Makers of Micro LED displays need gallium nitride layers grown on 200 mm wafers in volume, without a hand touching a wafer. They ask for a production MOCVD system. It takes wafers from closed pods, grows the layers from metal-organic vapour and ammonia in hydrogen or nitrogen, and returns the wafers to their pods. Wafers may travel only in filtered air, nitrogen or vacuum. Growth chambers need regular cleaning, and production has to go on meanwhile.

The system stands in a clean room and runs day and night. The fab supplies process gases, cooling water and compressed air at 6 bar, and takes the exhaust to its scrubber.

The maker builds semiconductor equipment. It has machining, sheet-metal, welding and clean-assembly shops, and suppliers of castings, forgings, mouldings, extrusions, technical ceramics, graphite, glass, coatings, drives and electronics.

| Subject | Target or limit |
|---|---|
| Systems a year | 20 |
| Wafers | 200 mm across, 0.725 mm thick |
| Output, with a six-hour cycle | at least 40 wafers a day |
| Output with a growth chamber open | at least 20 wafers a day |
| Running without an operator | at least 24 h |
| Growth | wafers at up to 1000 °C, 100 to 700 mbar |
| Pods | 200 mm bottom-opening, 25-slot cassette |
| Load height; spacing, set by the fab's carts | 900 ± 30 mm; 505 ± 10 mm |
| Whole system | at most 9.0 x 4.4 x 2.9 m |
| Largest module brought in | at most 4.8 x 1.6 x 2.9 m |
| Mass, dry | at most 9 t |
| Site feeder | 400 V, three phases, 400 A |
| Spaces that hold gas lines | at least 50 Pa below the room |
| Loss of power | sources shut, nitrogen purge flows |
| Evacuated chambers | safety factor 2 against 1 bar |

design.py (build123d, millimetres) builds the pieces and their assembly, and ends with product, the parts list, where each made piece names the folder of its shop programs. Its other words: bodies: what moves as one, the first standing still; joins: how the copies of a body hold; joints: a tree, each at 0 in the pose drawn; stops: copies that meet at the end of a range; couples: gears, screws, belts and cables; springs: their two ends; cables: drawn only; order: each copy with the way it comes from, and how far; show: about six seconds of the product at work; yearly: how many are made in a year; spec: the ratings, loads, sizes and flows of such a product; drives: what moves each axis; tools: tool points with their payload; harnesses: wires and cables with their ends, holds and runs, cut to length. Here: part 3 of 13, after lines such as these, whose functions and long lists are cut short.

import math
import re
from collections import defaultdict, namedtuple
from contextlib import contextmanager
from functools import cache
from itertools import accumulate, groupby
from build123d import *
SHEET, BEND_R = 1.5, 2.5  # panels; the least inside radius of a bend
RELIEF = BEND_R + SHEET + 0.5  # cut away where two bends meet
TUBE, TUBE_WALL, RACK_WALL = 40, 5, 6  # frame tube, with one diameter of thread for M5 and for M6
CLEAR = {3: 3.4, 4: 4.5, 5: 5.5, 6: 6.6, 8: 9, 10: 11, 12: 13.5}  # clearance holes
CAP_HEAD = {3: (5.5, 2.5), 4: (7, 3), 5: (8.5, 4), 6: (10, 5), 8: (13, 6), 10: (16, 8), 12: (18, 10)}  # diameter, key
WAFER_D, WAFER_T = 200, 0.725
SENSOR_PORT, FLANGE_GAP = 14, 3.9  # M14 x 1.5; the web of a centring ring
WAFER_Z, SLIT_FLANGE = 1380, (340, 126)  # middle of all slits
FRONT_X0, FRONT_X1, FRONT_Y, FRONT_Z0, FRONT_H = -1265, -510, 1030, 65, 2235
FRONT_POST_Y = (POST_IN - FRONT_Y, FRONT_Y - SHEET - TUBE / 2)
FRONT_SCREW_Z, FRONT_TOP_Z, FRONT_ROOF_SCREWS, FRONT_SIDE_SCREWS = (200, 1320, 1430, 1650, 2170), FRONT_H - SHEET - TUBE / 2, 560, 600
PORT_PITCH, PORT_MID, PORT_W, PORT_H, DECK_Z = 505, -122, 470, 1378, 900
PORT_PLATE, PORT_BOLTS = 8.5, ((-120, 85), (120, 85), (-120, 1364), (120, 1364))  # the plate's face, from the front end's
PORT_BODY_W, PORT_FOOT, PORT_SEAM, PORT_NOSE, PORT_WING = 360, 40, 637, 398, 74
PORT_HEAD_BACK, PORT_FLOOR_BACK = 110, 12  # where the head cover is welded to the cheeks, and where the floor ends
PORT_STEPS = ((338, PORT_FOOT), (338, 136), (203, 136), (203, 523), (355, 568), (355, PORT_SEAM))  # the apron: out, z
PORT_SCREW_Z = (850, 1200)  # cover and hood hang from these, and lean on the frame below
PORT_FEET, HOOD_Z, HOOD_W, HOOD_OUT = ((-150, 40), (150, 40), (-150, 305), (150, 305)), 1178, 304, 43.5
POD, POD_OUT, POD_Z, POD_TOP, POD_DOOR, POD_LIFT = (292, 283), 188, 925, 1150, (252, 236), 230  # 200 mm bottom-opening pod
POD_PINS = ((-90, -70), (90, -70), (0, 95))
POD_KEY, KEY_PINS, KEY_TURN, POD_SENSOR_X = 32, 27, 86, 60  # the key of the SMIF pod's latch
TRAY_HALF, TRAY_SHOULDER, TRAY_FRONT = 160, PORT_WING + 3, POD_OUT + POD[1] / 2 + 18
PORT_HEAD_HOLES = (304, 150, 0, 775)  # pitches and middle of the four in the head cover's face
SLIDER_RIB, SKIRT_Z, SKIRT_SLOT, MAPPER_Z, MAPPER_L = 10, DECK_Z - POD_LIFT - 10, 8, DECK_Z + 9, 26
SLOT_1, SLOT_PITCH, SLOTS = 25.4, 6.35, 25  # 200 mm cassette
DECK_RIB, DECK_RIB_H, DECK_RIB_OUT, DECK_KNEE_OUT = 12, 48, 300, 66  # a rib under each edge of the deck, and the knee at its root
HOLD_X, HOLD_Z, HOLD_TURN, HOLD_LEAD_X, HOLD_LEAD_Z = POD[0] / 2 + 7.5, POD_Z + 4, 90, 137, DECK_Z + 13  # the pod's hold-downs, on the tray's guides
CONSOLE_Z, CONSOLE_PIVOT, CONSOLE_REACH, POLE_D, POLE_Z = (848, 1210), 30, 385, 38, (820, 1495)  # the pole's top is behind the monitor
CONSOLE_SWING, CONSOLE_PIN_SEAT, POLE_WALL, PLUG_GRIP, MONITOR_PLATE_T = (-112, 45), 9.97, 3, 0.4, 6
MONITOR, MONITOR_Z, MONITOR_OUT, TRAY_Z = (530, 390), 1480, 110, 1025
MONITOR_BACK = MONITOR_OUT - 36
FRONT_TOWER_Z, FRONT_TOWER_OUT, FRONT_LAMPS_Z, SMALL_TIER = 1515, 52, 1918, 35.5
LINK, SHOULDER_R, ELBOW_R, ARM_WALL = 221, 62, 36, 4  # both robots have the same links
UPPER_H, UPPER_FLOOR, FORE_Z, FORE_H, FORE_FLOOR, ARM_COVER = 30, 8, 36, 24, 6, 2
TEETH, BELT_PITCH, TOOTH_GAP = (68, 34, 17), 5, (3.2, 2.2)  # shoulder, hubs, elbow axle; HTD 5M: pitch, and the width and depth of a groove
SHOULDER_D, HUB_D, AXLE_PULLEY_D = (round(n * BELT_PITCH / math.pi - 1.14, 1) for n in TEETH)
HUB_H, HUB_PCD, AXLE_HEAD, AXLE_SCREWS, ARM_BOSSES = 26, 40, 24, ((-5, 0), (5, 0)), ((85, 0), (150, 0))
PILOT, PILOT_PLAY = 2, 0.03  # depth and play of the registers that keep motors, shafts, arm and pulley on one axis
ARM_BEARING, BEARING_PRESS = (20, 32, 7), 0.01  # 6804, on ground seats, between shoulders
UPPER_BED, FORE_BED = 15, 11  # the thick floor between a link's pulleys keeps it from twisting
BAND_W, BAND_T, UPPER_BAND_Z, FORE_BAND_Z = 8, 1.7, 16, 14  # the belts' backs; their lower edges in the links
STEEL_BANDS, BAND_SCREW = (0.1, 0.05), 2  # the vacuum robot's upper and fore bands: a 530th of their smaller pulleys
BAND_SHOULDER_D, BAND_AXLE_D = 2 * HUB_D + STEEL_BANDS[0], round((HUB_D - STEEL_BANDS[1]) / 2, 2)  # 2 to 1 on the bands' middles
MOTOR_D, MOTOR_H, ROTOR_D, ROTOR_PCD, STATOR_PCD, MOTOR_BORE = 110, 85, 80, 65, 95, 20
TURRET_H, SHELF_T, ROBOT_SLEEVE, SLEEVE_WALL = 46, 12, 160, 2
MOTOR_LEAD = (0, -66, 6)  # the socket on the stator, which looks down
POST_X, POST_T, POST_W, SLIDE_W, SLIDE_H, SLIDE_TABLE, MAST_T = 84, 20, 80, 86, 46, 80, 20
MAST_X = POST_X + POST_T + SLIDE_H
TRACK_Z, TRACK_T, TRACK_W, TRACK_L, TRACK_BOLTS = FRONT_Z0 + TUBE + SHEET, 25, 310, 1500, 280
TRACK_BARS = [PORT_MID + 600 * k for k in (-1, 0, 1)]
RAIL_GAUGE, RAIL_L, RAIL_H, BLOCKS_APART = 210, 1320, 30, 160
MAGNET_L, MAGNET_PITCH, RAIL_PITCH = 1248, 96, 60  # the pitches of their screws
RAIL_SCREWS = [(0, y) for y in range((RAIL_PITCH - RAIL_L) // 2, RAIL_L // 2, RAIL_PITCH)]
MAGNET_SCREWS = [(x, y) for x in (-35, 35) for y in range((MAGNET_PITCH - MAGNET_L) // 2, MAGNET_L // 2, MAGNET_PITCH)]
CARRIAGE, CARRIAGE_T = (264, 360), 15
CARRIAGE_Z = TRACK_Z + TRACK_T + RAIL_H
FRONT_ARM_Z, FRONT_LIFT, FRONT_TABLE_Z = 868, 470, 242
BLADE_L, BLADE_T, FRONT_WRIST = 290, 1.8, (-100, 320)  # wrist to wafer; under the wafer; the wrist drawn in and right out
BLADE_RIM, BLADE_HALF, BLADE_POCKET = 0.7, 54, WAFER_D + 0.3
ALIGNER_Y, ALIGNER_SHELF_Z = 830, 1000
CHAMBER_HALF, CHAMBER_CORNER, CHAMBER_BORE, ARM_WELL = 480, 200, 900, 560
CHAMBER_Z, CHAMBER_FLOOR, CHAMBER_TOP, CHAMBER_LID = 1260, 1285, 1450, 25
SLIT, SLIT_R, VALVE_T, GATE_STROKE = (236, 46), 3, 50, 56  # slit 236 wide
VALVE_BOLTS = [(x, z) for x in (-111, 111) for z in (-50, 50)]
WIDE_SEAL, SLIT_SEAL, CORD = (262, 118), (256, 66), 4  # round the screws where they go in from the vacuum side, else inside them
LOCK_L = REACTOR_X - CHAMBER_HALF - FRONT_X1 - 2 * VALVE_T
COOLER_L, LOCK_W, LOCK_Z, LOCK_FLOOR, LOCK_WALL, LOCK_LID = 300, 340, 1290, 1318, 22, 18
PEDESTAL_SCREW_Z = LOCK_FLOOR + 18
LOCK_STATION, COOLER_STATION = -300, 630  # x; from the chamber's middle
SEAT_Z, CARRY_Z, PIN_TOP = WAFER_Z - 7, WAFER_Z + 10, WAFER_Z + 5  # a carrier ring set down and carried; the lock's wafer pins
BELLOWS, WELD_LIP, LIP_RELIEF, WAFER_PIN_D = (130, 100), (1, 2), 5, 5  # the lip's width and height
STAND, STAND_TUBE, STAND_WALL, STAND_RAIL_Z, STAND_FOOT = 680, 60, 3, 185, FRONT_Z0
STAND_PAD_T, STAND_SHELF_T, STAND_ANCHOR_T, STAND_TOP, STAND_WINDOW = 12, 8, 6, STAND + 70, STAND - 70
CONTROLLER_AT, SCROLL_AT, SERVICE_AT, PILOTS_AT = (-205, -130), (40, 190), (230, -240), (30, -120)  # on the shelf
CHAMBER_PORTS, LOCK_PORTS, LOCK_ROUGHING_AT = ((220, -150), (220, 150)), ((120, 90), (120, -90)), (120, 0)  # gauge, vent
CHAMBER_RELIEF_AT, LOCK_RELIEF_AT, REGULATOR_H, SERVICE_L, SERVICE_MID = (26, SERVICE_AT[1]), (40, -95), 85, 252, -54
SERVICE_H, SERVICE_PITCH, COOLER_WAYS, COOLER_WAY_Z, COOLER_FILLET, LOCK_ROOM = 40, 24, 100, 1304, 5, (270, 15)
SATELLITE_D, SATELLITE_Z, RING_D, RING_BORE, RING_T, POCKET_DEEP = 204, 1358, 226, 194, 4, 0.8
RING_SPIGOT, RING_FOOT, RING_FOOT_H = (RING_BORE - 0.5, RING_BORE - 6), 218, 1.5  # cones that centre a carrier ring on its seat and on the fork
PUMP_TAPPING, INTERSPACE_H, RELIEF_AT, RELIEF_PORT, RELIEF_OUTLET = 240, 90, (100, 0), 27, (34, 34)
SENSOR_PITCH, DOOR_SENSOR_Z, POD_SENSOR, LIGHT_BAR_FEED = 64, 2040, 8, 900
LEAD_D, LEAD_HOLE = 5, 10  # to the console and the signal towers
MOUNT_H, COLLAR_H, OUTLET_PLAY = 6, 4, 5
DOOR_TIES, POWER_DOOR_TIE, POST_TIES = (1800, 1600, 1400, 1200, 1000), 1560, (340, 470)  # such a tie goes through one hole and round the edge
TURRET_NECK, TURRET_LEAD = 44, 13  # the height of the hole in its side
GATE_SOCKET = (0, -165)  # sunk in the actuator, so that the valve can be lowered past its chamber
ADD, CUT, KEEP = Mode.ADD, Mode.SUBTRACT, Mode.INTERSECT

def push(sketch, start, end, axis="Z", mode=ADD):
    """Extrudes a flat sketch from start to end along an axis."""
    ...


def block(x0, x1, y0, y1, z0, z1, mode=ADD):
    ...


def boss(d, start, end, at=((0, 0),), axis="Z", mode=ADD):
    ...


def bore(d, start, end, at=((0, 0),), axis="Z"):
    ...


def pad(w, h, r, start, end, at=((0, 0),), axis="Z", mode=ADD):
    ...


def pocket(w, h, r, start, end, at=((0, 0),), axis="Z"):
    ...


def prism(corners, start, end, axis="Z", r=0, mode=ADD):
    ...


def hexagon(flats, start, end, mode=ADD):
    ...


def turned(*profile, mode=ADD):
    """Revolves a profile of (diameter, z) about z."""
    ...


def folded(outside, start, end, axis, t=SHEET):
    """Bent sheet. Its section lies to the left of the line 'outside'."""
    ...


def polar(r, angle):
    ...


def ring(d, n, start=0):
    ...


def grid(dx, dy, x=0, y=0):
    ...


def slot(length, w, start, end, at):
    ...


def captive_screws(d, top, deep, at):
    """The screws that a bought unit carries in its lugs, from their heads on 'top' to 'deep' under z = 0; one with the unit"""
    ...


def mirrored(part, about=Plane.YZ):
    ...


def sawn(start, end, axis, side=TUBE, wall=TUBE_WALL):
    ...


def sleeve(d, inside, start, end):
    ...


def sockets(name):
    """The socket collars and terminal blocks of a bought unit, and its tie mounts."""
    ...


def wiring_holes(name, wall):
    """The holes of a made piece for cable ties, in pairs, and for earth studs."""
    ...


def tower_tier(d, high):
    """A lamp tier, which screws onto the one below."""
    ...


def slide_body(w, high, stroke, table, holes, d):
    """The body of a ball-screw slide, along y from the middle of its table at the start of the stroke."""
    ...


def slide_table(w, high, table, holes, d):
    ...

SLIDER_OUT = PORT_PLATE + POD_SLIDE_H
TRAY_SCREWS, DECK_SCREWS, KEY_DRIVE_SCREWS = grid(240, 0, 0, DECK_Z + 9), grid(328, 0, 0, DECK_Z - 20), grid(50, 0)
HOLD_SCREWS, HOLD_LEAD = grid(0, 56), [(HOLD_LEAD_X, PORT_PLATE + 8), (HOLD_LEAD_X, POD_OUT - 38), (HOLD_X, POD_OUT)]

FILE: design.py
@cache
def make_port_deck():
    """Two ribs carry it, and their knees bear on the port's plate above and below the screws."""
    half = PORT_BODY_W / 2 - SHEET - 0.2
    with BuildPart() as deck:
        prism([(-half, PORT_PLATE), (half, PORT_PLATE), (half, PORT_NOSE - 2), (-half, PORT_NOSE - 2)], DECK_Z - DECK_RIB_H, DECK_Z, "Y", r=3)
        pocket(2 * (half - DECK_RIB), PORT_NOSE, 11, DECK_Z - DECK_RIB_H, DECK_Z - 12, [(0, DECK_KNEE_OUT + PORT_NOSE / 2)], "Y")
        block(-half, half, DECK_Z - DECK_RIB_H, DECK_Z - 12, DECK_RIB_OUT, PORT_NOSE, CUT)
        pocket(298, 90, 9, DECK_Z - DECK_RIB_H, DECK_Z, axis="Y")  # for the slider
        side, front = TRAY_HALF - 1, TRAY_FRONT - 1  # the skirt's slot
        with BuildSketch(mode=Mode.PRIVATE) as way:
            for a, b in (((-side, TRAY_SHOULDER), (-side, front)), ((-side, front), (side, front)), ((side, front), (side, TRAY_SHOULDER))):
                SlotCenterPoint((Vector(a) + Vector(b)) / 2, b, SKIRT_SLOT)
        push(way.sketch, DECK_Z - 12, DECK_Z, "Y", CUT)
        pad(POD_DOOR[0] - 10, POD_DOOR[1] - 10, 12, DECK_Z, POD_Z - 14, [(0, POD_OUT)], "Y")  # the port's door
        boss(8, POD_Z - 14, POD_Z - 9, [(x, POD_OUT + z) for x, z in POD_PINS], "Y")
        pocket(240.4, 30.4, 4, DECK_Z - 2, DECK_Z, [(0, PORT_NOSE - 26)], "Y")
        bore(8, PORT_PLATE, PORT_PLATE + 25, DECK_SCREWS)
        bore(POD_KEY + 1, DECK_Z - 12, POD_Z, [(0, POD_OUT)], "Y")
        bore(4, DECK_Z - 12, DECK_Z - 1, [(x, POD_OUT) for x, _ in KEY_DRIVE_SCREWS], "Y")
        bore(POD_SENSOR, DECK_Z - 12, POD_Z, [(POD_SENSOR_X, POD_OUT)], "Y")
        bore(7, DECK_Z - 12, DECK_Z, [(12, PORT_NOSE - 26)], "Y")  # the keypad's lead
    return deck.part


@cache
def make_pod_latch_motor():
    """It hangs under the deck; z points down."""
    with BuildPart() as case:
        pad(62, 40, 5, 0, 4)
        boss(37, 4, 70)
        bore(6.1, 0, 30)
        captive_screws(4, 4, 7, KEY_DRIVE_SCREWS)
        sockets("Pod latch motor")
    return case.part


@cache
def make_pod_latch_key():
    """Its two pins turn the cam in the pod's door, which lets go of the shell."""
    with BuildPart() as key:
        turned((0, -22.5), (POD_KEY, -22.5), (POD_KEY, -0.5), (6, -0.5), (6, 28), (0, 28))
        boss(3.2, -30.5, -22.5, grid(KEY_PINS, 0))
    return key.part


@cache
def make_port_keypad():
    with BuildPart() as keys:
        pad(240, 30, 4, -2, 1, axis="Y")
        pad(34, 18, 3, 1, 7, [(58 * k - 87, 0) for k in range(4)], "Y")
    return keys.part


@cache
def make_pod_tray():
    """The frame under the shell's flange, with guides along three sides."""
    back, top = SLIDER_OUT + 5, POD_Z - 8
    half = [(145, back), (145, TRAY_SHOULDER), (TRAY_HALF, TRAY_SHOULDER), (TRAY_HALF, TRAY_FRONT)]
    with BuildPart() as tray:
        prism(half + [(-x, out) for x, out in reversed(half)], DECK_Z + 1, HOLD_Z, "Y", r=4)
        pocket(POD[0] + 1, POD[1] + 41, 8, top, HOLD_Z, [(0, POD_OUT - 20)], "Y")
        pocket(POD_DOOR[0] + 4, POD_DOOR[1] + 4, 10, DECK_Z, top, [(0, POD_OUT)], "Y")
        bore(6, back, back + 18, TRAY_SCREWS)
        bore(POD_SENSOR, back, POD_OUT, [(0, MAPPER_Z)])
        bore(4, HOLD_Z - 12, HOLD_Z, shifted(HOLD_SCREWS, grid(2 * HOLD_X, 0, 0, POD_OUT)), "Y")
        with BuildSketch(mode=Mode.PRIVATE) as ways:  # for the hold-downs' leads
            for s in (-1, 1):
                for (x0, out0), (x1, out1) in zip(HOLD_LEAD, HOLD_LEAD[1:]):
                    SlotCenterPoint((s * (x0 + x1) / 2, (out0 + out1) / 2), (s * x1, out1), 7)
        push(ways.sketch, HOLD_LEAD_Z - 2, HOLD_Z, "Y", CUT)
    return tray.part


@cache
def make_hold_down_case():
    """It stands on the tray's guide, z up and +x toward the pod. Unless its switches find the shell under a shut finger, lift and robot stand still"""
    with BuildPart() as case:
        pad(13, 68, 3, 0, 3)
        block(-17, 6.5, -22, 22, 0, 10)
        block(-17, -7, -22, 22, -24, 0)  # motor and worm
        bore(6.05, 1, 10)
        captive_screws(4, 3, 9, HOLD_SCREWS)
    return case.part


@cache
def make_hold_down_finger():
    """It swings 11 over the shell's flange."""
    with BuildPart() as finger:
        pad(24, 10, 4, 10.3, 13.3, [(7, 0)])
        boss(6, 1.05, 10.3)
    return finger.part


@cache
def make_pod_skirt():
    """It rises out of the deck, flush with the tray: the open cassette stays in the front end's air, and no hand gets under the tray"""
    with BuildPart() as skirt:
        folded([(TRAY_HALF, TRAY_SHOULDER), (TRAY_HALF, TRAY_FRONT), (-TRAY_HALF, TRAY_FRONT), (-TRAY_HALF, TRAY_SHOULDER)], SKIRT_Z, DECK_Z + 1, "Y")
    return skirt.part


@cache
def make_mapping_sensor():
    """It sits in the tray, 22 from the wafers' edges, and finds the filled slots as the pod opens."""
    with BuildPart() as sensor:
        boss(POD_SENSOR, 0, MAPPER_L)
        bore(5, MAPPER_L - 0.5, MAPPER_L)  # lens
    return sensor.part


def port_wing(s):
    """Where the covers widen to the plate's edge."""
    return [(s * PORT_W / 2, -1), (s * PORT_W / 2, 25), (s * (PORT_W / 2 - 22), PORT_WING - 14), (s * PORT_BODY_W / 2, PORT_WING)]


def cover_holes(z):
    bore(CLEAR[4], -PORT_W, PORT_W, [(z, PORT_PLATE - 5)], "X")


@cache
def make_port_apron():
    with BuildPart() as apron:
        folded([(z, out) for out, z in PORT_STEPS[::-1]], SHEET - PORT_BODY_W / 2, PORT_BODY_W / 2 - SHEET, "X")
    return apron.part


@cache
def make_port_cheek_right():
    """Its lower edge is folded in as far as the middle, to be half of the cover's floor."""
    top = [(PORT_SEAM, PORT_HEAD_BACK), (DECK_Z + 0.5, PORT_HEAD_BACK), (DECK_Z + 0.5, -5)]
    half, toe = PORT_BODY_W / 2, PORT_STEPS[0][0] - SHEET
    with BuildPart() as cheek:
        folded([*port_wing(1), (PORT_BODY_W / 2, PORT_NOSE)], PORT_FOOT, DECK_Z + 0.5, "Y")
        prism([(PORT_FOOT, -5), *[(z, out) for out, z in PORT_STEPS], *top], 0, PORT_W, "X", mode=KEEP)
        block(0, half, PORT_FOOT, PORT_FOOT + RELIEF, PORT_WING + 4, PORT_NOSE, CUT)
        folded([(0.2, PORT_FOOT), (half, PORT_FOOT), (half, PORT_FOOT + RELIEF)], PORT_WING + 7, toe, "Z")
        block(0.2, half - RELIEF, PORT_FOOT, PORT_FOOT + SHEET, PORT_FLOOR_BACK, toe)
        cover_holes(PORT_SCREW_Z[0])
    return cheek.part


@cache
def make_port_cheek_left():
    return mirrored(make_port_cheek_right())


@cache
def make_port_head_cover():
    half = PORT_BODY_W / 2
    with BuildPart() as cover:
        folded([(half, PORT_HEAD_BACK), (half, PORT_NOSE), (-half, PORT_NOSE), (-half, PORT_HEAD_BACK)], PORT_SEAM, DECK_Z + 0.5, "Y")
        bore(6, PORT_NOSE - SHEET, PORT_NOSE, grid(*PORT_HEAD_HOLES))
    return cover.part


@cache
def make_port_hood():
    inner = [(HOOD_W / 2, PORT_WING), (HOOD_W / 2, HOOD_OUT), (-HOOD_W / 2, HOOD_OUT), (-HOOD_W / 2, PORT_WING)]
    with BuildPart() as hood:
        folded([*port_wing(1), *inner, *port_wing(-1)[::-1]], DECK_Z + 0.5, PORT_H, "Y")
        block(-HOOD_W / 2 - 5, HOOD_W / 2 + 5, DECK_Z, HOOD_Z, 0, HOOD_OUT + 5, CUT)
        cover_holes(PORT_SCREW_Z[1])
    return hood.part


@cache
def make_port_foot():
    with BuildPart() as foot:
        turned((0, -18), (32, -18), (38, 0), (0, 0))
    return foot.part


@cache
def make_pod_door():
    with BuildPart() as base:
        pad(*POD_DOOR, 10, -14, 0)
        bore(8.3, -14, -8, [(x, -y) for x, y in POD_PINS])
        bore(POD_KEY + 2, -14, -5)
    return base.part


@cache
def make_pod_shell():
    high = POD_TOP - POD_Z
    with BuildPart() as shell:
        pad(POD_DOOR[0] + 7, POD_DOOR[1] + 7, 14, 0, high)
        fillet(shell.edges().group_by(Axis.Z)[-1], 10)
        pad(*POD, 8, -8, 14)
        pocket(POD_DOOR[0] + 1, POD_DOOR[1] + 1, 11, -8, high - 6)
    return shell.part


@cache
def make_cassette():
    """Its H-bar end stands on z = 0; it opens to +y."""
    with BuildPart() as cassette:
        block(-116, 116, -108, 60, 0, 203)
        prism([(-92, 61), (-92, -25), (-60, -72), (-60, -109), (60, -109), (60, -72), (92, -25), (92, 61)], 8, 195, mode=CUT)
        slot = [(-101, 61), (-101, -42), (-42, -101), (42, -101), (101, -42), (101, 61)]
        with BuildSketch(*[Plane.XY.offset(SLOT_1 + k * SLOT_PITCH - 0.85) for k in range(SLOTS)]):
            Polygon(*slot, align=None)
        extrude(amount=1.7, mode=CUT)
    return cassette.part


@cache
def make_wafer():
    with BuildPart() as wafer:
        boss(WAFER_D, 0, WAFER_T)
        prism([(WAFER_D / 2 - 1, 0), (WAFER_D / 2 + 1, -2), (WAFER_D / 2 + 1, 2)], 0, WAFER_T, mode=CUT)
    return wafer.part


# ---------------------------------------------------------------- pieces: console (z up, +x away from the machine)
@cache
def make_console_bracket():
    with BuildPart() as clevis:
        block(-CONSOLE_PIVOT, 6 - CONSOLE_PIVOT, -16, 16, -42, 42)
        block(-CONSOLE_PIVOT, 0, -16, 16, -25, 25)
        boss(32, -25, 25)
        block(10 - CONSOLE_PIVOT, 20, -20, 20, -16, 16.2, CUT)
        bore(CONSOLE_PIN_SEAT, -25, 25)
        bore(CLEAR[5], -CONSOLE_PIVOT, 0, grid(0, 64), "X")
    return clevis.part


@cache
def make_console_pin():
    with BuildPart() as pin:
        boss(10, 0, 50)
    return pin.part

@cache
def make_console_arm():
    with BuildPart() as arm:
        block(0, CONSOLE_REACH, -12.5, 12.5, -16, 16)
        boss(25, -16, 16)
        bore(10.1, -16, 16)
        bore(POLE_D, -16, 16, [(CONSOLE_REACH, 0)])
    return arm.part


@cache
def make_console_pole():
    return sleeve(POLE_D, POLE_D - 2 * POLE_WALL, *POLE_Z)


@cache
def make_pole_plug():
    inside = POLE_D - 2 * POLE_WALL
    with BuildPart() as plug:
        turned((0, -3), (POLE_D - 3, -3), (POLE_D, -1.5), (POLE_D, 0), (inside - 3, 0), (inside - 3, 12), (inside - 6, 12), (inside - 6, 0), (0, 0))
        for z in (3, 6.5, 10):  # ribs, which the tube bends over
            turned((inside - 3, z), (inside + PLUG_GRIP, z), (inside + PLUG_GRIP, z + 0.8), (inside - 3, z + 2))
    return plug.part


@cache
def make_monitor_mount():
    """It caps the pole."""
    with BuildPart() as mount:
        boss(54, -20, 20)
        block(0, MONITOR_BACK - MONITOR_PLATE_T, -27, 27, -20, 20)
        bore(POLE_D + 0.2, -20, POLE_Z[1] - MONITOR_Z)
    return mount.part


@cache
def make_monitor_plate():
    with BuildPart() as plate:
        pad(120, 120, 8, MONITOR_BACK - MONITOR_PLATE_T, MONITOR_BACK, axis="X")
        bore(CLEAR[4], 0, MONITOR_BACK, grid(100, 100), "X")  # VESA 100
    return plate.part


@cache
def make_monitor():
    with BuildPart() as monitor:
        pad(*MONITOR, 8, -18, 0, axis="X")
        pad(MONITOR[0] - 160, MONITOR[1] - 120, 20, -36, -18, axis="X")
        pocket(MONITOR[0] - 24, MONITOR[1] - 24, 0, -1, 0, axis="X")
        bore(4, -36, -28, grid(100, 100), "X")
        sockets("Monitor")
    return monitor.part


@cache
def make_keyboard_knuckle():
    with BuildPart() as knuckle:
        prism([(32, -42), (32, 42), (-24, 42), (-62, 0), (-24, -42)], -26, 26, "Y", r=8)
        bore(POLE_D + 0.2, -50, 50)
        bore(6, 20.5, 32, grid(0, 32), "X")
    return knuckle.part


KEYBOARD_SCREWS, KEYBOARD_DROP, KEYBOARD_TRAY_T = grid(30, 0, 255), 50, 5


@cache
def make_keyboard_arm():
    with BuildPart() as arm:
        prism([(32, -30), (170, -KEYBOARD_DROP - 12), (285, -KEYBOARD_DROP - 12), (285, -KEYBOARD_DROP), (175, -KEYBOARD_DROP), (175, -10), (292, -10),
               (292, 24), (245, 24), (245, 2), (175, 2), (175, 48), (150, 48), (32, 30)], -10, 10, "Y", r=3)
        pocket(50, 52, 4, -10, 10, [(67, 0)], "Y")
        bore(CLEAR[6], 32, 42, grid(0, 32), "X")
        bore(5, -KEYBOARD_DROP - 12, -KEYBOARD_DROP, KEYBOARD_SCREWS)
    return arm.part


@cache
def make_keyboard_tray():
    with BuildPart() as tray:
        pad(250, 140, 10, 0, KEYBOARD_TRAY_T, [(350, 0)])
        bore(CLEAR[5], 0, KEYBOARD_TRAY_T, KEYBOARD_SCREWS)
    return tray.part


@cache
def make_keyboard():
    with BuildPart() as keyboard:
        pad(180, 132, 6, 0, 6)
        pad(15, 15, 0, 6, 7.5, [(19 * i - 76, 19 * j - 47.5) for i in range(5) for j in range(6)])
        pocket(60, 90, 4, 5.5, 6, [(50, 0)])  # touch pad
    return keyboard.part


@cache
def make_small_tower_pole():
    """Wall foot, tube and body; the wall lies on x = 0."""
    top, at = FRONT_LAMPS_Z - FRONT_TOWER_Z, [(FRONT_TOWER_OUT, 0)]
    with BuildPart() as pole:
        pad(40, 84, 5, 0, 5, axis="X")
        block(5, FRONT_TOWER_OUT, -16, 16, -24, 24)
        pad(40, 40, 8, -42, 42, at)
        boss(18, 42, top - 90, at)
        boss(40, top - 90, top, at)
        bore(24, top - 7, top, at)
        bore(14, 0, top, at)
        pocket(24, 24, 4, -12, 30, at)  # terminal room
        boss(LEAD_HOLE - 0.4, -TUBE - SHEET, 0, axis="X")  # it carries the socket through the post
        boss(5, -11, 0, grid(0, 64), "X")  # its two screws; one with the unit
        boss(CAP_HEAD[5][0], 5, 10, grid(0, 64), "X")
        sockets("Small tower pole")
    return pole.part


@cache
def make_small_tier():
    return tower_tier(40, SMALL_TIER)


# ---------------------------------------------------------------- pieces: robot arm (z up; links lie along +x)
def link_outline(r0, r1, start, end, mode=ADD):
    """Two circles LINK apart, joined by their tangents."""
    slope = math.degrees(math.acos((r0 - r1) / LINK))
    (x0, y0), (x1, y1) = polar(r0, slope), polar(r1, slope)
    with BuildSketch(mode=Mode.PRIVATE) as outline:
        with BuildLine():
            ThreePointArc((x0, y0), (-r0, 0), (x0, -y0))
            Line((x0, -y0), (LINK + x1, -y1))
            ThreePointArc((LINK + x1, -y1), (LINK + r1, 0), (LINK + x1, y1))
            Line((LINK + x1, y1), (x0, y0))
        make_face()
    push(outline.sketch, start, end, mode=mode)


def arm_link(r0, high, floor, bed, hole, circle, screw, seat):
    """A collar on its underside centres it on the rotor or hub of diameter 'seat'."""
    with BuildPart() as link:
        link_outline(r0, ELBOW_R, 0, high)
        boss(seat + 8, -PILOT, 0)
        bore(seat + 0.1, -PILOT, 0)
        link_outline(r0 - ARM_WALL, ELBOW_R - ARM_WALL, bed, high, CUT)
        for x, r in ((0, r0), (LINK, ELBOW_R)):
            bore(2 * (r - ARM_WALL) - 4, floor, bed, [(x, 0)])
        boss(12, bed, high, ARM_BOSSES)
        boss(23.5, floor, floor + 2, [(LINK, 0)])  # seat of the next axle
        bore(4, high - 11, high, ARM_BOSSES)
        slot(CLEAR[4] + 1.5, CLEAR[4], 0, floor + 2, [(LINK + x, y) for x, y in AXLE_SCREWS])  # the axle is drawn outward, with 130 N for a belt and 60 N for the fore bands
        slot(20, 8.5, 0, 4, [(LINK, 0)])
        bore(hole, 0, floor)
        bore(CLEAR[screw], 0, floor, ring(circle, 3))
    return link.part


@cache
def make_upper_arm():
    return arm_link(SHOULDER_R, UPPER_H, UPPER_FLOOR, UPPER_BED, 22, ROTOR_PCD, 5, ROTOR_D)


@cache
def make_forearm():
    return arm_link(ELBOW_R, FORE_H, FORE_FLOOR, FORE_BED, 30, HUB_PCD, 4, HUB_D)


def arm_cover(r0):
    with BuildPart() as cover:
        link_outline(r0, ELBOW_R, 0, ARM_COVER)
        bore(HUB_D + 2, 0, ARM_COVER, [(LINK, 0)])
        bore(CLEAR[4], 0, ARM_COVER, ARM_BOSSES)
    return cover.part


@cache
def make_upper_arm_cover():
    return arm_cover(SHOULDER_R)


@cache
def make_forearm_cover():
    return arm_cover(ELBOW_R)


def belt_teeth(d, count, start, end):
    """The plain rim beyond the grooves' ends guides the belt."""
    w, deep = TOOTH_GAP
    with BuildSketch(mode=Mode.PRIVATE) as grooves:
        with PolarLocations(d / 2, count):
            SlotOverall(2 * deep, w)
    push(grooves.sketch, start, end, mode=CUT)


def band_anchors(d, z, axis, lower=1):
    """Two bands lie one above the other from z, wound opposite ways; each is screwed on by its end. 'lower' is the side of the lower one's screw."""
    for side, share in ((lower, 0.25), (-lower, 0.75)):
        bore(BAND_SCREW, side * (d / 2 - 7), side * d / 2, [(0, z + share * BAND_W)], axis)


def register(d, face, way):
    """The profile of a recess for a spigot of diameter d, from its floor on 'face' to its lead-in."""
    return [(d + PILOT_PLAY, face), (d + PILOT_PLAY, face + way * (PILOT - 0.3)), (d + PILOT_PLAY + 0.6, face + way * PILOT)]


SHOULDER_TEETH_Z, HUB_TEETH_Z, AXLE_TEETH_Z = -0.5, UPPER_BAND_Z + BAND_W + 0.5 - UPPER_FLOOR - 2, HUB_H + FORE_BAND_Z - 0.5  # where the grooves end


def shoulder_wheel(d, rim):
    with BuildPart() as wheel:
        turned((0, 0), *register(MOTOR_BORE - 1, 0, -1), (d, -PILOT), (d, 12), (d - 2 * rim, 12), (d - 2 * rim, 4), (0, 4))
        bore(CLEAR[4], 0, 4, AXLE_SCREWS)
    return wheel.part


@cache
def make_shoulder_pulley():
    with BuildPart() as pulley:
        add(shoulder_wheel(SHOULDER_D, 7))
        belt_teeth(SHOULDER_D, TEETH[0], SHOULDER_TEETH_Z, 12)
    return pulley.part


@cache
def make_vacuum_shoulder_pulley():
    with BuildPart() as pulley:
        add(shoulder_wheel(BAND_SHOULDER_D, 10))
        band_anchors(BAND_SHOULDER_D, UPPER_BAND_Z - PULLEY_Z, "X")
    return pulley.part


def arm_hub():
    """Elbow and wrist: it houses two bearings, and its skin is the pulley."""
    seat, wide = ARM_BEARING[1] - BEARING_PRESS, ARM_BEARING[2]
    with BuildPart() as hub:
        lower = [(29, wide), (seat, wide), (seat, 0.5), (seat + 0.6, 0), (HUB_D - 0.6, 0), (HUB_D, 0.3)]
        turned(*lower, *[(d, HUB_H - z) for d, z in reversed(lower)])
        bore(4, HUB_H - 12, HUB_H, ring(HUB_PCD, 3))
    return hub.part


@cache
def make_hub_pulley():
    with BuildPart() as hub:
        add(arm_hub())
        belt_teeth(HUB_D, TEETH[1], 0, HUB_TEETH_Z)
    return hub.part


@cache
def make_vacuum_hub_pulley():
    with BuildPart() as hub:
        add(arm_hub())
        band_anchors(HUB_D, UPPER_BAND_Z - UPPER_FLOOR - 2, "Y")
    return hub.part


def arm_axle(d, head):
    seat = ARM_BEARING[0] + BEARING_PRESS
    with BuildPart() as axle:
        flare = [(AXLE_HEAD, HUB_H + 1), (d, HUB_H + 2)] * (d > AXLE_HEAD)
        turned((0, 0), (seat - 0.6, 0), (seat, 0.8), (seat, HUB_H), (AXLE_HEAD, HUB_H), *flare, (d, HUB_H + head - 0.3), (d - 0.6, HUB_H + head), (0, HUB_H + head))
        bore(4, 0, 12, AXLE_SCREWS)
    return axle.part


@cache
def make_elbow_axle_pulley():
    with BuildPart() as axle:
        add(arm_axle(AXLE_PULLEY_D, FORE_H - 1))
        belt_teeth(AXLE_PULLEY_D, TEETH[2], AXLE_TEETH_Z, HUB_H + FORE_H)
    return axle.part


@cache
def make_vacuum_axle_pulley():
    with BuildPart() as axle:
        add(arm_axle(BAND_AXLE_D, FORE_H - 1))
        band_anchors(BAND_AXLE_D, HUB_H + FORE_BAND_Z, "Y", -1)
    return axle.part


@cache
def make_wrist_axle():
    return arm_axle(AXLE_HEAD, 2)


@cache
def make_arm_bearing_inner():
    return sleeve(23.8, ARM_BEARING[0], 0, ARM_BEARING[2])


@cache
def make_arm_bearing_outer():
    return sleeve(ARM_BEARING[1], 24.2, 0, ARM_BEARING[2])


def band(d0, d1, t=BAND_T):
    with BuildPart() as loop:
        link_outline(d0 / 2 + t, d1 / 2 + t, 0, BAND_W)
        link_outline(d0 / 2, d1 / 2, 0, BAND_W, CUT)
    return loop.part


@cache
def make_upper_band():
    return band(SHOULDER_D, HUB_D)


@cache
def make_fore_band():
    return band(AXLE_PULLEY_D, HUB_D)


@cache
def make_upper_steel_band():
    return band(BAND_SHOULDER_D, HUB_D, STEEL_BANDS[0])


@cache
def make_fore_steel_band():
    return band(BAND_AXLE_D, HUB_D, STEEL_BANDS[1])


@cache
def make_torque_motor_stator():
    with BuildPart() as stator:
        boss(MOTOR_D, 0, MOTOR_H - 4)
        chamfer(stator.edges().filter_by(GeomType.CIRCLE), 0.5)
        bore(ROTOR_D + 0.6, 0.15 * MOTOR_H, MOTOR_H)
        bore(MOTOR_BORE, 0, MOTOR_H)
        bore(5, 0, 7.5, ring(STATOR_PCD, 6))
        pad(36, 24, 0, 6, 28, [(0, -MOTOR_D / 2 - 4)])  # cable outlet
        sockets("Torque motor stator")
    return stator.part


@cache
def make_torque_motor_rotor():
    with BuildPart() as rotor:
        boss(ROTOR_D, 0.15 * MOTOR_H + 0.3, MOTOR_H)
        bore(MOTOR_BORE, 0, MOTOR_H)
        bore(5, MOTOR_H - 7.5, MOTOR_H, ring(ROTOR_PCD, 6))
    return rotor.part


@cache
def make_turret():
    """It stands on the turning motor and carries the reaching motor; screws go in between its flanges."""
    under = TURRET_H - 6
    with BuildPart() as spool:
        turned((24, 0), *register(ROTOR_D, 0, -1), (ROTOR_D + 6, -PILOT), (ROTOR_D + 6, 6), (TURRET_NECK, 6), (TURRET_NECK, under), (MOTOR_D + 6, under), (MOTOR_D + 6, TURRET_H + PILOT),
               *register(MOTOR_D, TURRET_H, 1)[::-1], *register(MOTOR_BORE - 1, TURRET_H - PILOT, 1)[::-1], (0, TURRET_H - PILOT), (0, under), (24, under))
        bore(CLEAR[5], 0, 6, ring(ROTOR_PCD, 3, 60))
        bore(CLEAR[5], under, TURRET_H, ring(STATOR_PCD, 3))
        bore(CLEAR[4], under, TURRET_H, AXLE_SCREWS)
        bore(12, -30, 0, [(0, TURRET_LEAD)], "Y")  # the reaching motor's cable comes up the axis
    return spool.part


def centre_shaft(length):
    with BuildPart() as shaft:
        boss(MOTOR_BORE - 1, -PILOT, length)
        bore(4, -PILOT, 12 - PILOT, AXLE_SCREWS)
        bore(4, length - 12, length, AXLE_SCREWS)
    return shaft.part


PULLEY_Z = 16  # the shoulder pulley above the arm's underside


@cache
def make_centre_post():
    return centre_shaft(MOTOR_H + PULLEY_Z)


POST_SCREWS, TABLE_HOLES = grid(0, 50, POST_X + POST_T / 2), grid(46, 46)


@cache
def make_motor_shelf():
    with BuildPart() as shelf:
        boss(ROBOT_SLEEVE + 2, -SHELF_T, -3)
        boss(ROBOT_SLEEVE - 2 * SLEEVE_WALL - 0.4, -3, PILOT)
        bore(MOTOR_D + PILOT_PLAY, 0, PILOT)
        block(0, POST_X + POST_T, -POST_W / 2, POST_W / 2, -SHELF_T, -3)
        bore(MOTOR_BORE, -SHELF_T, 0)
        slot(34, 16, -SHELF_T, PILOT, [MOTOR_LEAD[:2]])  # the turning motor's cable and its plug
        bore(CLEAR[5], -SHELF_T, 0, ring(STATOR_PCD, 3))
        bore(10, -SHELF_T, -6, ring(STATOR_PCD, 3))
        bore(CLEAR[8], -SHELF_T, 0, POST_SCREWS)
    return shelf.part


@cache
def make_motor_sleeve():
    return sleeve(ROBOT_SLEEVE, ROBOT_SLEEVE - 2 * SLEEVE_WALL, -3, 2 * MOTOR_H + TURRET_H - 6)


def lift_post(z0, z1, table):
    with BuildPart() as post:
        block(POST_X, POST_X + POST_T, -POST_W / 2, POST_W / 2, z0, z1)
        holes = [(y, table + z) for y, z in TABLE_HOLES]
        bore(CLEAR[6], POST_X, POST_X + POST_T, holes, "X")
        bore(11, POST_X, POST_X + 10, holes, "X")
        bore(8, z1 - 22, z1, POST_SCREWS)
        if z0 < table - SLIDE_TABLE:
            bore(8, z0, z0 + 22, POST_SCREWS)
    return post.part


def shelf_z(motor_top):
    return motor_top - 2 * MOTOR_H - TURRET_H


def slide_holes(stroke):
    return grid(46, stroke + 50, 0, stroke / 2)


@cache
def make_lift_table():
    return slide_table(SLIDE_W, SLIDE_H, SLIDE_TABLE, TABLE_HOLES, 6)


# ---------------------------------------------------------------- pieces: front robot and aligner
@cache
def make_front_lift_actuator():
    with BuildPart() as body:
        slide_body(SLIDE_W, SLIDE_H, FRONT_LIFT, SLIDE_TABLE, slide_holes(FRONT_LIFT), 6)
        block(SLIDE_W / 2, SLIDE_W / 2 + 70, -60, -40, 0, 60)  # belt case
        block(SLIDE_W / 2 + 10, SLIDE_W / 2 + 70, -40, 96, 0, 60)  # servo motor
        sockets("Front lift actuator")
    return body.part


@cache
def make_front_lift_post():
    with BuildPart() as post:
        add(lift_post(FRONT_TABLE_Z - SLIDE_TABLE / 2, shelf_z(FRONT_ARM_Z) - SHELF_T, FRONT_TABLE_Z))
        bore(CLEAR[6], POST_X, POST_X + POST_T, [(POST_W / 2 - 8, z) for z in POST_TIES], "X")
    return post.part


MAST_SCREWS = grid(0, 70, MAST_X + MAST_T / 2)


@cache
def make_front_mast():
    foot = CARRIAGE_Z + CARRIAGE_T
    with BuildPart() as mast:
        block(MAST_X, MAST_X + MAST_T, -50, 50, foot, FRONT_TABLE_Z + FRONT_LIFT + 60)
        holes = [(y, FRONT_TABLE_Z + z) for y, z in slide_holes(FRONT_LIFT)]
        bore(CLEAR[6], MAST_X, MAST_X + MAST_T, holes, "X")
        bore(11, MAST_X + 13, MAST_X + MAST_T, holes, "X")
        bore(8, foot, foot + 22, MAST_SCREWS)
        bore(5, MAST_X + 8, MAST_X + MAST_T, BRACKET_BOLTS, "X")
    return mast.part


BUFFERS = grid(0, 2 * PORT_PITCH + CARRIAGE[1] + 30 + 10)


@cache
def make_rail_plate():
    with BuildPart() as plate:
        pad(TRACK_W, TRACK_L, 0, -TRACK_T, 0)
        pocket(90, RAIL_L - 20, 8, -10, 0)  # the magnet track's bed
        bolts = [p for y in TRACK_BARS for p in grid(TRACK_BOLTS, 0, 0, y - PORT_MID)]
        bore(CLEAR[8], -TRACK_T, 0, bolts)
        bore(15, -10, 0, bolts)
        bore(5, -TRACK_T, 0, [(s * RAIL_GAUGE / 2, y) for s in (-1, 1) for _, y in RAIL_SCREWS] + MAGNET_SCREWS)
        bore(8, -TRACK_T, 0, BUFFERS)
    return plate.part


def rail_section(play):
    half = [(10, 0), (10, 6), (7.3, 8), (7.3, 11), (10, 13), (10, 17.5)]
    half = [(x + play, z + play * (z > 15)) for x, z in half]
    return half + [(-x, z) for x, z in half[::-1]]


@cache
def make_track_rail():
    with BuildPart() as rail:
        prism(rail_section(0), -RAIL_L / 2, RAIL_L / 2, "Y")
        bore(9.5, 9, 18, RAIL_SCREWS)
        captive_screws(5, 9, 11, RAIL_SCREWS)  # M5 x 20 with thread lock, one with the rail
    return rail.part


BLOCK_HOLES, COIL_HOLES = ((-16, -18), (16, 18)), grid(50, 100)


@cache
def make_track_block():
    with BuildPart() as carriage:
        pad(44, 50.5, 0, 4.6, RAIL_H)
        pad(42.7, 77.5, 0, 4.6, RAIL_H - 1.3)
        prism(rail_section(0.05), -40, 40, "Y", mode=CUT)
        bore(5, RAIL_H - 6, RAIL_H, grid(32, 36))
    return carriage.part


@cache
def make_magnet_track():
    """Screws all along both edges hold it down against the 900 N with which the coil's iron pulls."""
    with BuildPart() as track:
        pad(80, MAGNET_L, 0, 0, 4.5)
        pad(60, MAGNET_L, 0, 4.5, 8.2)
        boss(5, -11.5, 0, MAGNET_SCREWS)  # DIN 7984 M5 x 16 with thread lock, one with the track
        boss(8.5, 4.5, 8, MAGNET_SCREWS)
    return track.part


@cache
def make_track_motor_coil():
    with BuildPart() as coil:
        pad(77, 146, 0, 8.7, 40)
        bore(5, 33, 40, COIL_HOLES)
    return coil.part


@cache
def make_track_buffer():
    with BuildPart() as buffer:
        turned((0, -20), (8, -20), (8, 0), (30, 0), (30, 45), (0, 45))
    return buffer.part


CARRIAGE_HOLES = [(x + i, y + j) for x, y in grid(RAIL_GAUGE, BLOCKS_APART) for i, j in BLOCK_HOLES] + COIL_HOLES


@cache
def make_track_carriage():
    masts = [(y, -x) for x, y in MAST_SCREWS]
    with BuildPart() as plate:
        pad(*CARRIAGE, 10, 0, CARRIAGE_T)
        bore(CLEAR[5], 0, CARRIAGE_T, CARRIAGE_HOLES)
        bore(10, 7, CARRIAGE_T, CARRIAGE_HOLES)
        bore(CLEAR[8], 0, CARRIAGE_T, masts)
        bore(15, 0, 8, masts)
        wiring_holes("Track carriage", CARRIAGE_T)
    return plate.part


@cache
def make_wafer_blade():
    """The wafer lies in a pocket, whose rim holds its edge at the heel and at both tips."""
    top, crotch = BLADE_T + BLADE_RIM, BLADE_L - 25
    half = [(-30, 30), (110, 30), (180, BLADE_HALF), (BLADE_L + 92, BLADE_HALF), (BLADE_L + 104, 22), (crotch, 22)]
    with BuildPart() as blade:
        prism([(x, -y) for x, y in half] + half[::-1], 0, top, r=3)
        with Locations((BLADE_L, 0, top - 0.1)):
            Cone(BLADE_POCKET / 2, BLADE_POCKET / 2 + 0.6, 0.2, mode=CUT)  # lead-in
        bore(BLADE_POCKET, BLADE_T, top, [(BLADE_L, 0)])
        bore(26, 0, top)
        bore(CLEAR[4], 0, top, ring(HUB_PCD, 3))
    return blade.part


ALIGNER_SCREWS, SENSOR_SCREWS = ring(46, 2, 45), grid(0, 40, WAFER_D / 2 + 25)


@cache
def make_aligner_shelf():
    tie = FRONT_POST_Y[1] - ALIGNER_Y
    wing = FRONT_ROOF_SCREWS / 2 + 15
    with BuildPart() as shelf:
        prism([(-60, -45), (150, -45), (wing, tie - 20), (wing, tie + 18), (-wing, tie + 18), (-wing, tie - 20)], 0, 8, r=8)
        bore(30.1, 0, 8)
        bore(4, 0, 8, ALIGNER_SCREWS + SENSOR_SCREWS)
        bore(CLEAR[5], 0, 8, grid(FRONT_ROOF_SCREWS, 0, 0, tie))
    return shelf.part


@cache
def make_aligner_motor():
    with BuildPart() as motor:
        pad(40, 40, 3, -82, 0)
        bore(9, -82, -5, ring(46, 4, 45))
        boss(30, 0, 2.5)
        bore(CLEAR[4], -5, 0, ring(46, 2, 135))
        boss(4, 0, 7, ALIGNER_SCREWS)  # its two screws; one with the unit
        boss(CAP_HEAD[4][0], -9, -5, ALIGNER_SCREWS)
        bore(8.2, -60, 2.5)
        sockets("Aligner motor")
    return motor.part


@cache
def make_aligner_motor_shaft():
    with BuildPart() as shaft:
        boss(8, -58, 25)
        block(3.5, 5, -5, 5, 10, 25, CUT)
    return shaft.part


CHUCK_SCREW_Z = 18


@cache
def make_aligner_chuck():
    """The wafer lies on its rim; a set screw holds it on the shaft's flat."""
    with BuildPart() as chuck:
        turned((8, 10), (20, 10), (20, 52), (40, 56), (40, 60), (34, 60), (34, 59), (0, 59), (0, 25), (8, 25))
        bore(4, 0, 10, [(0, CHUCK_SCREW_Z)], "X")
    return chuck.part


@cache
def make_chuck_screw():
    with BuildPart() as screw:
        boss(4, -6, 0)
        hexagon(2, -2, 0, CUT)
    return screw.part


@cache
def make_edge_sensor():
    x = SENSOR_SCREWS[0][0]
    with BuildPart() as sensor:
        pad(24, 54, 3, 0, 5, [(x, 0)])
        block(x - 45, x + 12, -10, 10, 5, 95)
        block(x - 45, x - 12, -10, 10, 30, 75, CUT)
        captive_screws(4, 5, 7, SENSOR_SCREWS)
        sockets("Edge sensor")
    return sensor.part


# ---------------------------------------------------------------- pieces: transfer module (z as in the machine)
def loop_seal(w, h):
    with BuildPart() as cord:
        with BuildSketch(mode=Mode.PRIVATE) as path:
            RectangleRounded(w, h, 16)
        with BuildSketch(Plane.XZ):
            with Locations((w / 2, 0)):
                Circle(CORD / 2)
        sweep(path=path.wire())
    return cord.part


def loop_groove(w, h, face, into, at=(0, 0), axis="Z"):
    wide = 1.5 * CORD
    with BuildSketch(mode=Mode.PRIVATE) as groove:
        with Locations(at):
            RectangleRounded(w + wide, h + wide, 16 + wide / 2)
            RectangleRounded(w - CORD, h - CORD, 16 - CORD / 2, mode=CUT)
    push(groove.sketch, face, face + into * 0.75 * CORD, axis, CUT)


def kf40_port(face, inside, at):
    """A KF40 port in a flat wall that looks down."""
    bore(38, face, inside, [at])
    bore(41.2, face, face + 2.5, [at])
    bore(5, face, face + 12, [(at[0] + x, at[1] + y) for x, y in ring(62, 6)])


def octagon(half, corner=CHAMBER_CORNER):
    short = half - corner
    return [(half, -short), (half, short), (short, half), (-short, half), (-half, short), (-half, -short), (-short, -half), (short, -half)]


SLIT_BOLTS = [(x, WAFER_Z + z) for x, z in VALVE_BOLTS]
LID_BOLTS, LARGE_FLANGE_BOLTS, SMALL_FLANGE_BOLTS = ring(1030, 4, 45), ring(160, 4, 45), ring(122, 4, 45)
HANGER_BOLTS, STAND_BOLTS, ROUGHING_AT = grid(0, 70, MAST_X + MAST_T + 20), grid(STAND - 100, STAND), (-220, 120)


@cache
def make_transfer_chamber():
    """The robot hangs from its floor, which is left thick round the well that the upper arm swings in."""
    with BuildPart() as chamber:
        prism(octagon(CHAMBER_HALF), CHAMBER_Z, CHAMBER_TOP, r=20)
        bore(CHAMBER_BORE, LOCK_FLOOR, CHAMBER_TOP)
        bore(ARM_WELL, CHAMBER_FLOOR, LOCK_FLOOR)
        bore(100, CHAMBER_Z, CHAMBER_FLOOR)
        for axis in "XY":
            pocket(*SLIT, SLIT_R, -CHAMBER_HALF, CHAMBER_HALF, [(0, WAFER_Z)], axis)
            bore(CLEAR[8], -CHAMBER_HALF, CHAMBER_HALF, SLIT_BOLTS, axis)
            for s in (-1, 1):
                loop_groove(*WIDE_SEAL, s * CHAMBER_HALF, -s, (0, WAFER_Z), axis)
        across = 2 * (CHAMBER_HALF - LOCK_WALL)
        for size in ((across, 270), (270, across)):  # flats for the valves' screws
            pocket(*size, 15, LOCK_FLOOR, CHAMBER_TOP)
        with BuildSketch(Plane.XY.offset(CHAMBER_TOP)):
            add(lid_seal_line(0.75 * CORD))
            add(lid_seal_line(-CORD / 2), mode=CUT)
        extrude(amount=-0.75 * CORD, mode=CUT)
        bore(8, CHAMBER_TOP - 20, CHAMBER_TOP, LID_BOLTS)
        bore(6, CHAMBER_Z, CHAMBER_Z + 14, LARGE_FLANGE_BOLTS)
        bore(8, CHAMBER_Z, CHAMBER_Z + 17, HANGER_BOLTS + STAND_BOLTS)
        kf40_port(CHAMBER_Z, CHAMBER_FLOOR, ROUGHING_AT)
        bore(SENSOR_PORT, CHAMBER_Z, CHAMBER_FLOOR, CHAMBER_PORTS)
        bore(RELIEF_PORT, CHAMBER_Z, CHAMBER_FLOOR, [CHAMBER_RELIEF_AT])
        bore(12, CHAMBER_TOP - 26, CHAMBER_TOP, ring(1046, 4, 52))  # for eye bolts
    return chamber.part


def lid_seal_line(grow=0):
    with BuildSketch(mode=Mode.PRIVATE) as line:
        Polygon(*octagon(CHAMBER_HALF - 13, CHAMBER_CORNER + 40), align=None)
        fillet(line.vertices(), 150)
        if grow:
            offset(amount=grow)
    return line.sketch


@cache
def make_transfer_lid_seal():
    with BuildPart() as cord:
        with BuildSketch(Plane.XZ):
            with Locations((CHAMBER_HALF - 13, 0)):
                Circle(CORD / 2)
        sweep(path=lid_seal_line().wire())
    return cord.part


LID_EYES = grid(0, 600)


@cache
def make_transfer_lid():
    with BuildPart() as lid:
        prism(octagon(CHAMBER_HALF - 2), 0, CHAMBER_LID, r=20)
        turned((0, CHAMBER_LID), (820, CHAMBER_LID), (800, CHAMBER_LID + 10), (0, CHAMBER_LID + 10))
        bore(CLEAR[8], 0, CHAMBER_LID, LID_BOLTS)
        bore(12, CHAMBER_LID - 14, CHAMBER_LID + 10, LID_EYES)  # for eye bolts
    return lid.part


def small_lid_bolts(length):
    return grid(length - 80, LOCK_W - 22)


def small_chamber(length, station):
    """Lock or cooler, about its middle; the end at +x faces the transfer chamber."""
    pad(length, LOCK_W, 0, LOCK_Z, CHAMBER_TOP)
    pocket(length - 2 * LOCK_WALL, *LOCK_ROOM, LOCK_FLOOR, CHAMBER_TOP)
    loop_groove(length - 26, 288, CHAMBER_TOP, -1)
    bore(8, CHAMBER_TOP - 18, CHAMBER_TOP, small_lid_bolts(length))
    bore(8, LOCK_FLOOR - 16, LOCK_FLOOR, [(station, 0)])


LOCK_X = FRONT_X1 + VALVE_T + LOCK_L / 2
COOLER_OFFSET = CHAMBER_HALF + COOLER_L / 2 - COOLER_STATION


@cache
def make_load_lock():
    with BuildPart() as lock:
        small_chamber(LOCK_L, LOCK_STATION - LOCK_X)
        pocket(*SLIT, SLIT_R, -LOCK_L, LOCK_L, [(0, WAFER_Z)], "X")
        bore(CLEAR[8], -LOCK_L, LOCK_L, SLIT_BOLTS, "X")
        for s in (-1, 1):
            loop_groove(*WIDE_SEAL, s * LOCK_L / 2, -s, (0, WAFER_Z), "X")
        kf40_port(LOCK_Z, LOCK_FLOOR, LOCK_ROUGHING_AT)
        bore(SENSOR_PORT, LOCK_Z, LOCK_FLOOR, LOCK_PORTS)
        bore(RELIEF_PORT, LOCK_Z, LOCK_FLOOR, [LOCK_RELIEF_AT])
    return lock.part


@cache
def make_cooling_chamber():
    with BuildPart() as cooler:
        small_chamber(COOLER_L, COOLER_OFFSET)
        fillet(cooler.faces().filter_by_position(Axis.Z, LOCK_FLOOR - 0.1, LOCK_FLOOR + 0.1)[0].outer_wire().edges(), COOLER_FILLET)  # it is wiped clean
        pocket(*SLIT, SLIT_R, 0, COOLER_L, [(0, WAFER_Z)], "X")
        bore(8, COOLER_L / 2 - 14, COOLER_L / 2, SLIT_BOLTS, "X")
        bore(10, -LOCK_W, LOCK_W, grid(COOLER_WAYS, 0, 0, COOLER_WAY_Z), "Y")  # water
    return cooler.part


def small_lid(length):
    with BuildPart() as lid:
        pad(length - 4, LOCK_W, 10, 0, LOCK_LID)
        bore(CLEAR[8], 0, LOCK_LID, small_lid_bolts(length))
    return lid.part


@cache
def make_lock_lid():
    return small_lid(LOCK_L)


@cache
def make_cooler_lid():
    return small_lid(COOLER_L)


@cache
def make_lock_lid_seal():
    return loop_seal(LOCK_L - 26, 288)


@cache
def make_cooler_lid_seal():
    return loop_seal(COOLER_L - 26, 288)


@cache
def make_valve_seal():
    return loop_seal(*WIDE_SEAL)


@cache
def make_tunnel_seal():
    return loop_seal(*SLIT_SEAL)


WAFER_PINS = ring(140, 3)


@cache
def make_ring_pedestal():
    """It seats a carrier ring as a satellite does."""
    with BuildPart() as pedestal:
        turned((9, LOCK_FLOOR), (SATELLITE_D, LOCK_FLOOR), (SATELLITE_D, SEAT_Z), (RING_SPIGOT[0], SEAT_Z), (RING_SPIGOT[1], SEAT_Z + 3), (15, SEAT_Z + 3),
               (15, PEDESTAL_SCREW_Z), (9, PEDESTAL_SCREW_Z))
        bore(WAFER_PIN_D + 0.1, SEAT_Z - 12, SEAT_Z + 3, WAFER_PINS)
    return pedestal.part


@cache
def make_wafer_pin():
    with BuildPart() as pin:
        boss(WAFER_PIN_D, SEAT_Z - 12, PIN_TOP)
    return pin.part


@cache
def make_slit_valve():
    """Its faces lie on z = 0 and z = VALVE_T; the air actuator hangs toward -y."""
    with BuildPart() as valve:
        block(-170, 170, -114, 63, 0, VALVE_T)
        block(-155, 155, -128, -114, 0, VALVE_T)
        block(-71, 71, -305, -128, 2, VALVE_T - 2)
        block(-131, 131, -31 - GATE_STROKE, 31, 12, VALVE_T - 12, CUT)
        pocket(*SLIT, SLIT_R, 0, VALVE_T)
        bore(8, 0, 9, VALVE_BOLTS)
        bore(8, VALVE_T - 9, VALVE_T, VALVE_BOLTS)
        bore(18, 2, 2 + COLLAR_H, [GATE_SOCKET])
        sockets("Slit valve")
    return valve.part


@cache
def make_slit_gate():
    with BuildPart() as gate:
        pad(SLIT[0] + 20, SLIT[1] + 16, 6, 12, VALVE_T - 12.5)
    return gate.part


@cache
def make_stand_leg():
    return sawn(STAND_FOOT + STAND_PAD_T, CHAMBER_Z - STAND_PAD_T, "Z", STAND_TUBE, STAND_WALL)

@cache
def make_stand_rail():
    return sawn((STAND_TUBE - STAND) / 2, (STAND - STAND_TUBE) / 2, "X", STAND_TUBE, STAND_WALL)


@cache
def make_stand_pad():
    """It closes the lower end of a leg: the tapped hole takes the foot, the clear one a screw into the floor."""
    with BuildPart() as plate:
        pad(105, 70, 6, 0, STAND_PAD_T, [(-17.5, 0)])
        bore(12, 0, STAND_PAD_T)
        bore(CLEAR[8], 0, STAND_PAD_T, [(-50, 0)])
    return plate.part


@cache
def make_stand_top():
    """It ties the legs together, and is the chamber's seat; the robot's drive, the valve and the gauges hang through it."""
    with BuildPart() as frame:
        pad(STAND_TOP, STAND_TOP, 6, 0, STAND_PAD_T)
        pocket(STAND_WINDOW, STAND_WINDOW, 40, 0, STAND_PAD_T)
        bore(CLEAR[8], 0, STAND_PAD_T, STAND_BOLTS)
    return frame.part


CONTROLLER_LUGS, SCROLL_LUGS, PILOT_LUGS = grid(0, 350), grid(430, 0), grid(170, 0)


def shifted(holes, places):
    return [(x + i, y + j) for x, y in places for i, j in holes]


@cache
def make_stand_shelf():
    with BuildPart() as shelf:
        pad(STAND - STAND_TUBE - 10, STAND + 40, 5, 0, STAND_SHELF_T)
        bore(8, 0, STAND_SHELF_T, shifted(CONTROLLER_LUGS, [CONTROLLER_AT]) + shifted(SCROLL_LUGS, [SCROLL_AT]))
        bore(5, 0, STAND_SHELF_T, shifted(PILOT_LUGS, [PILOTS_AT]))
        pocket(SERVICE_L - 12, 30, 5, 0, STAND_SHELF_T, shifted([(SERVICE_MID, 0)], [SERVICE_AT]))
        wiring_holes("Stand shelf", STAND_SHELF_T)
    return shelf.part


@cache
def make_stand_anchor():
    with BuildPart() as anchor:
        folded([(0, 70), (0, 0), (STAND_RAIL_Z + 20, 0)], -40, 40, "X", STAND_ANCHOR_T)
        bore(14, 0, STAND_ANCHOR_T, [(0, 45)], "Y")
    return anchor.part
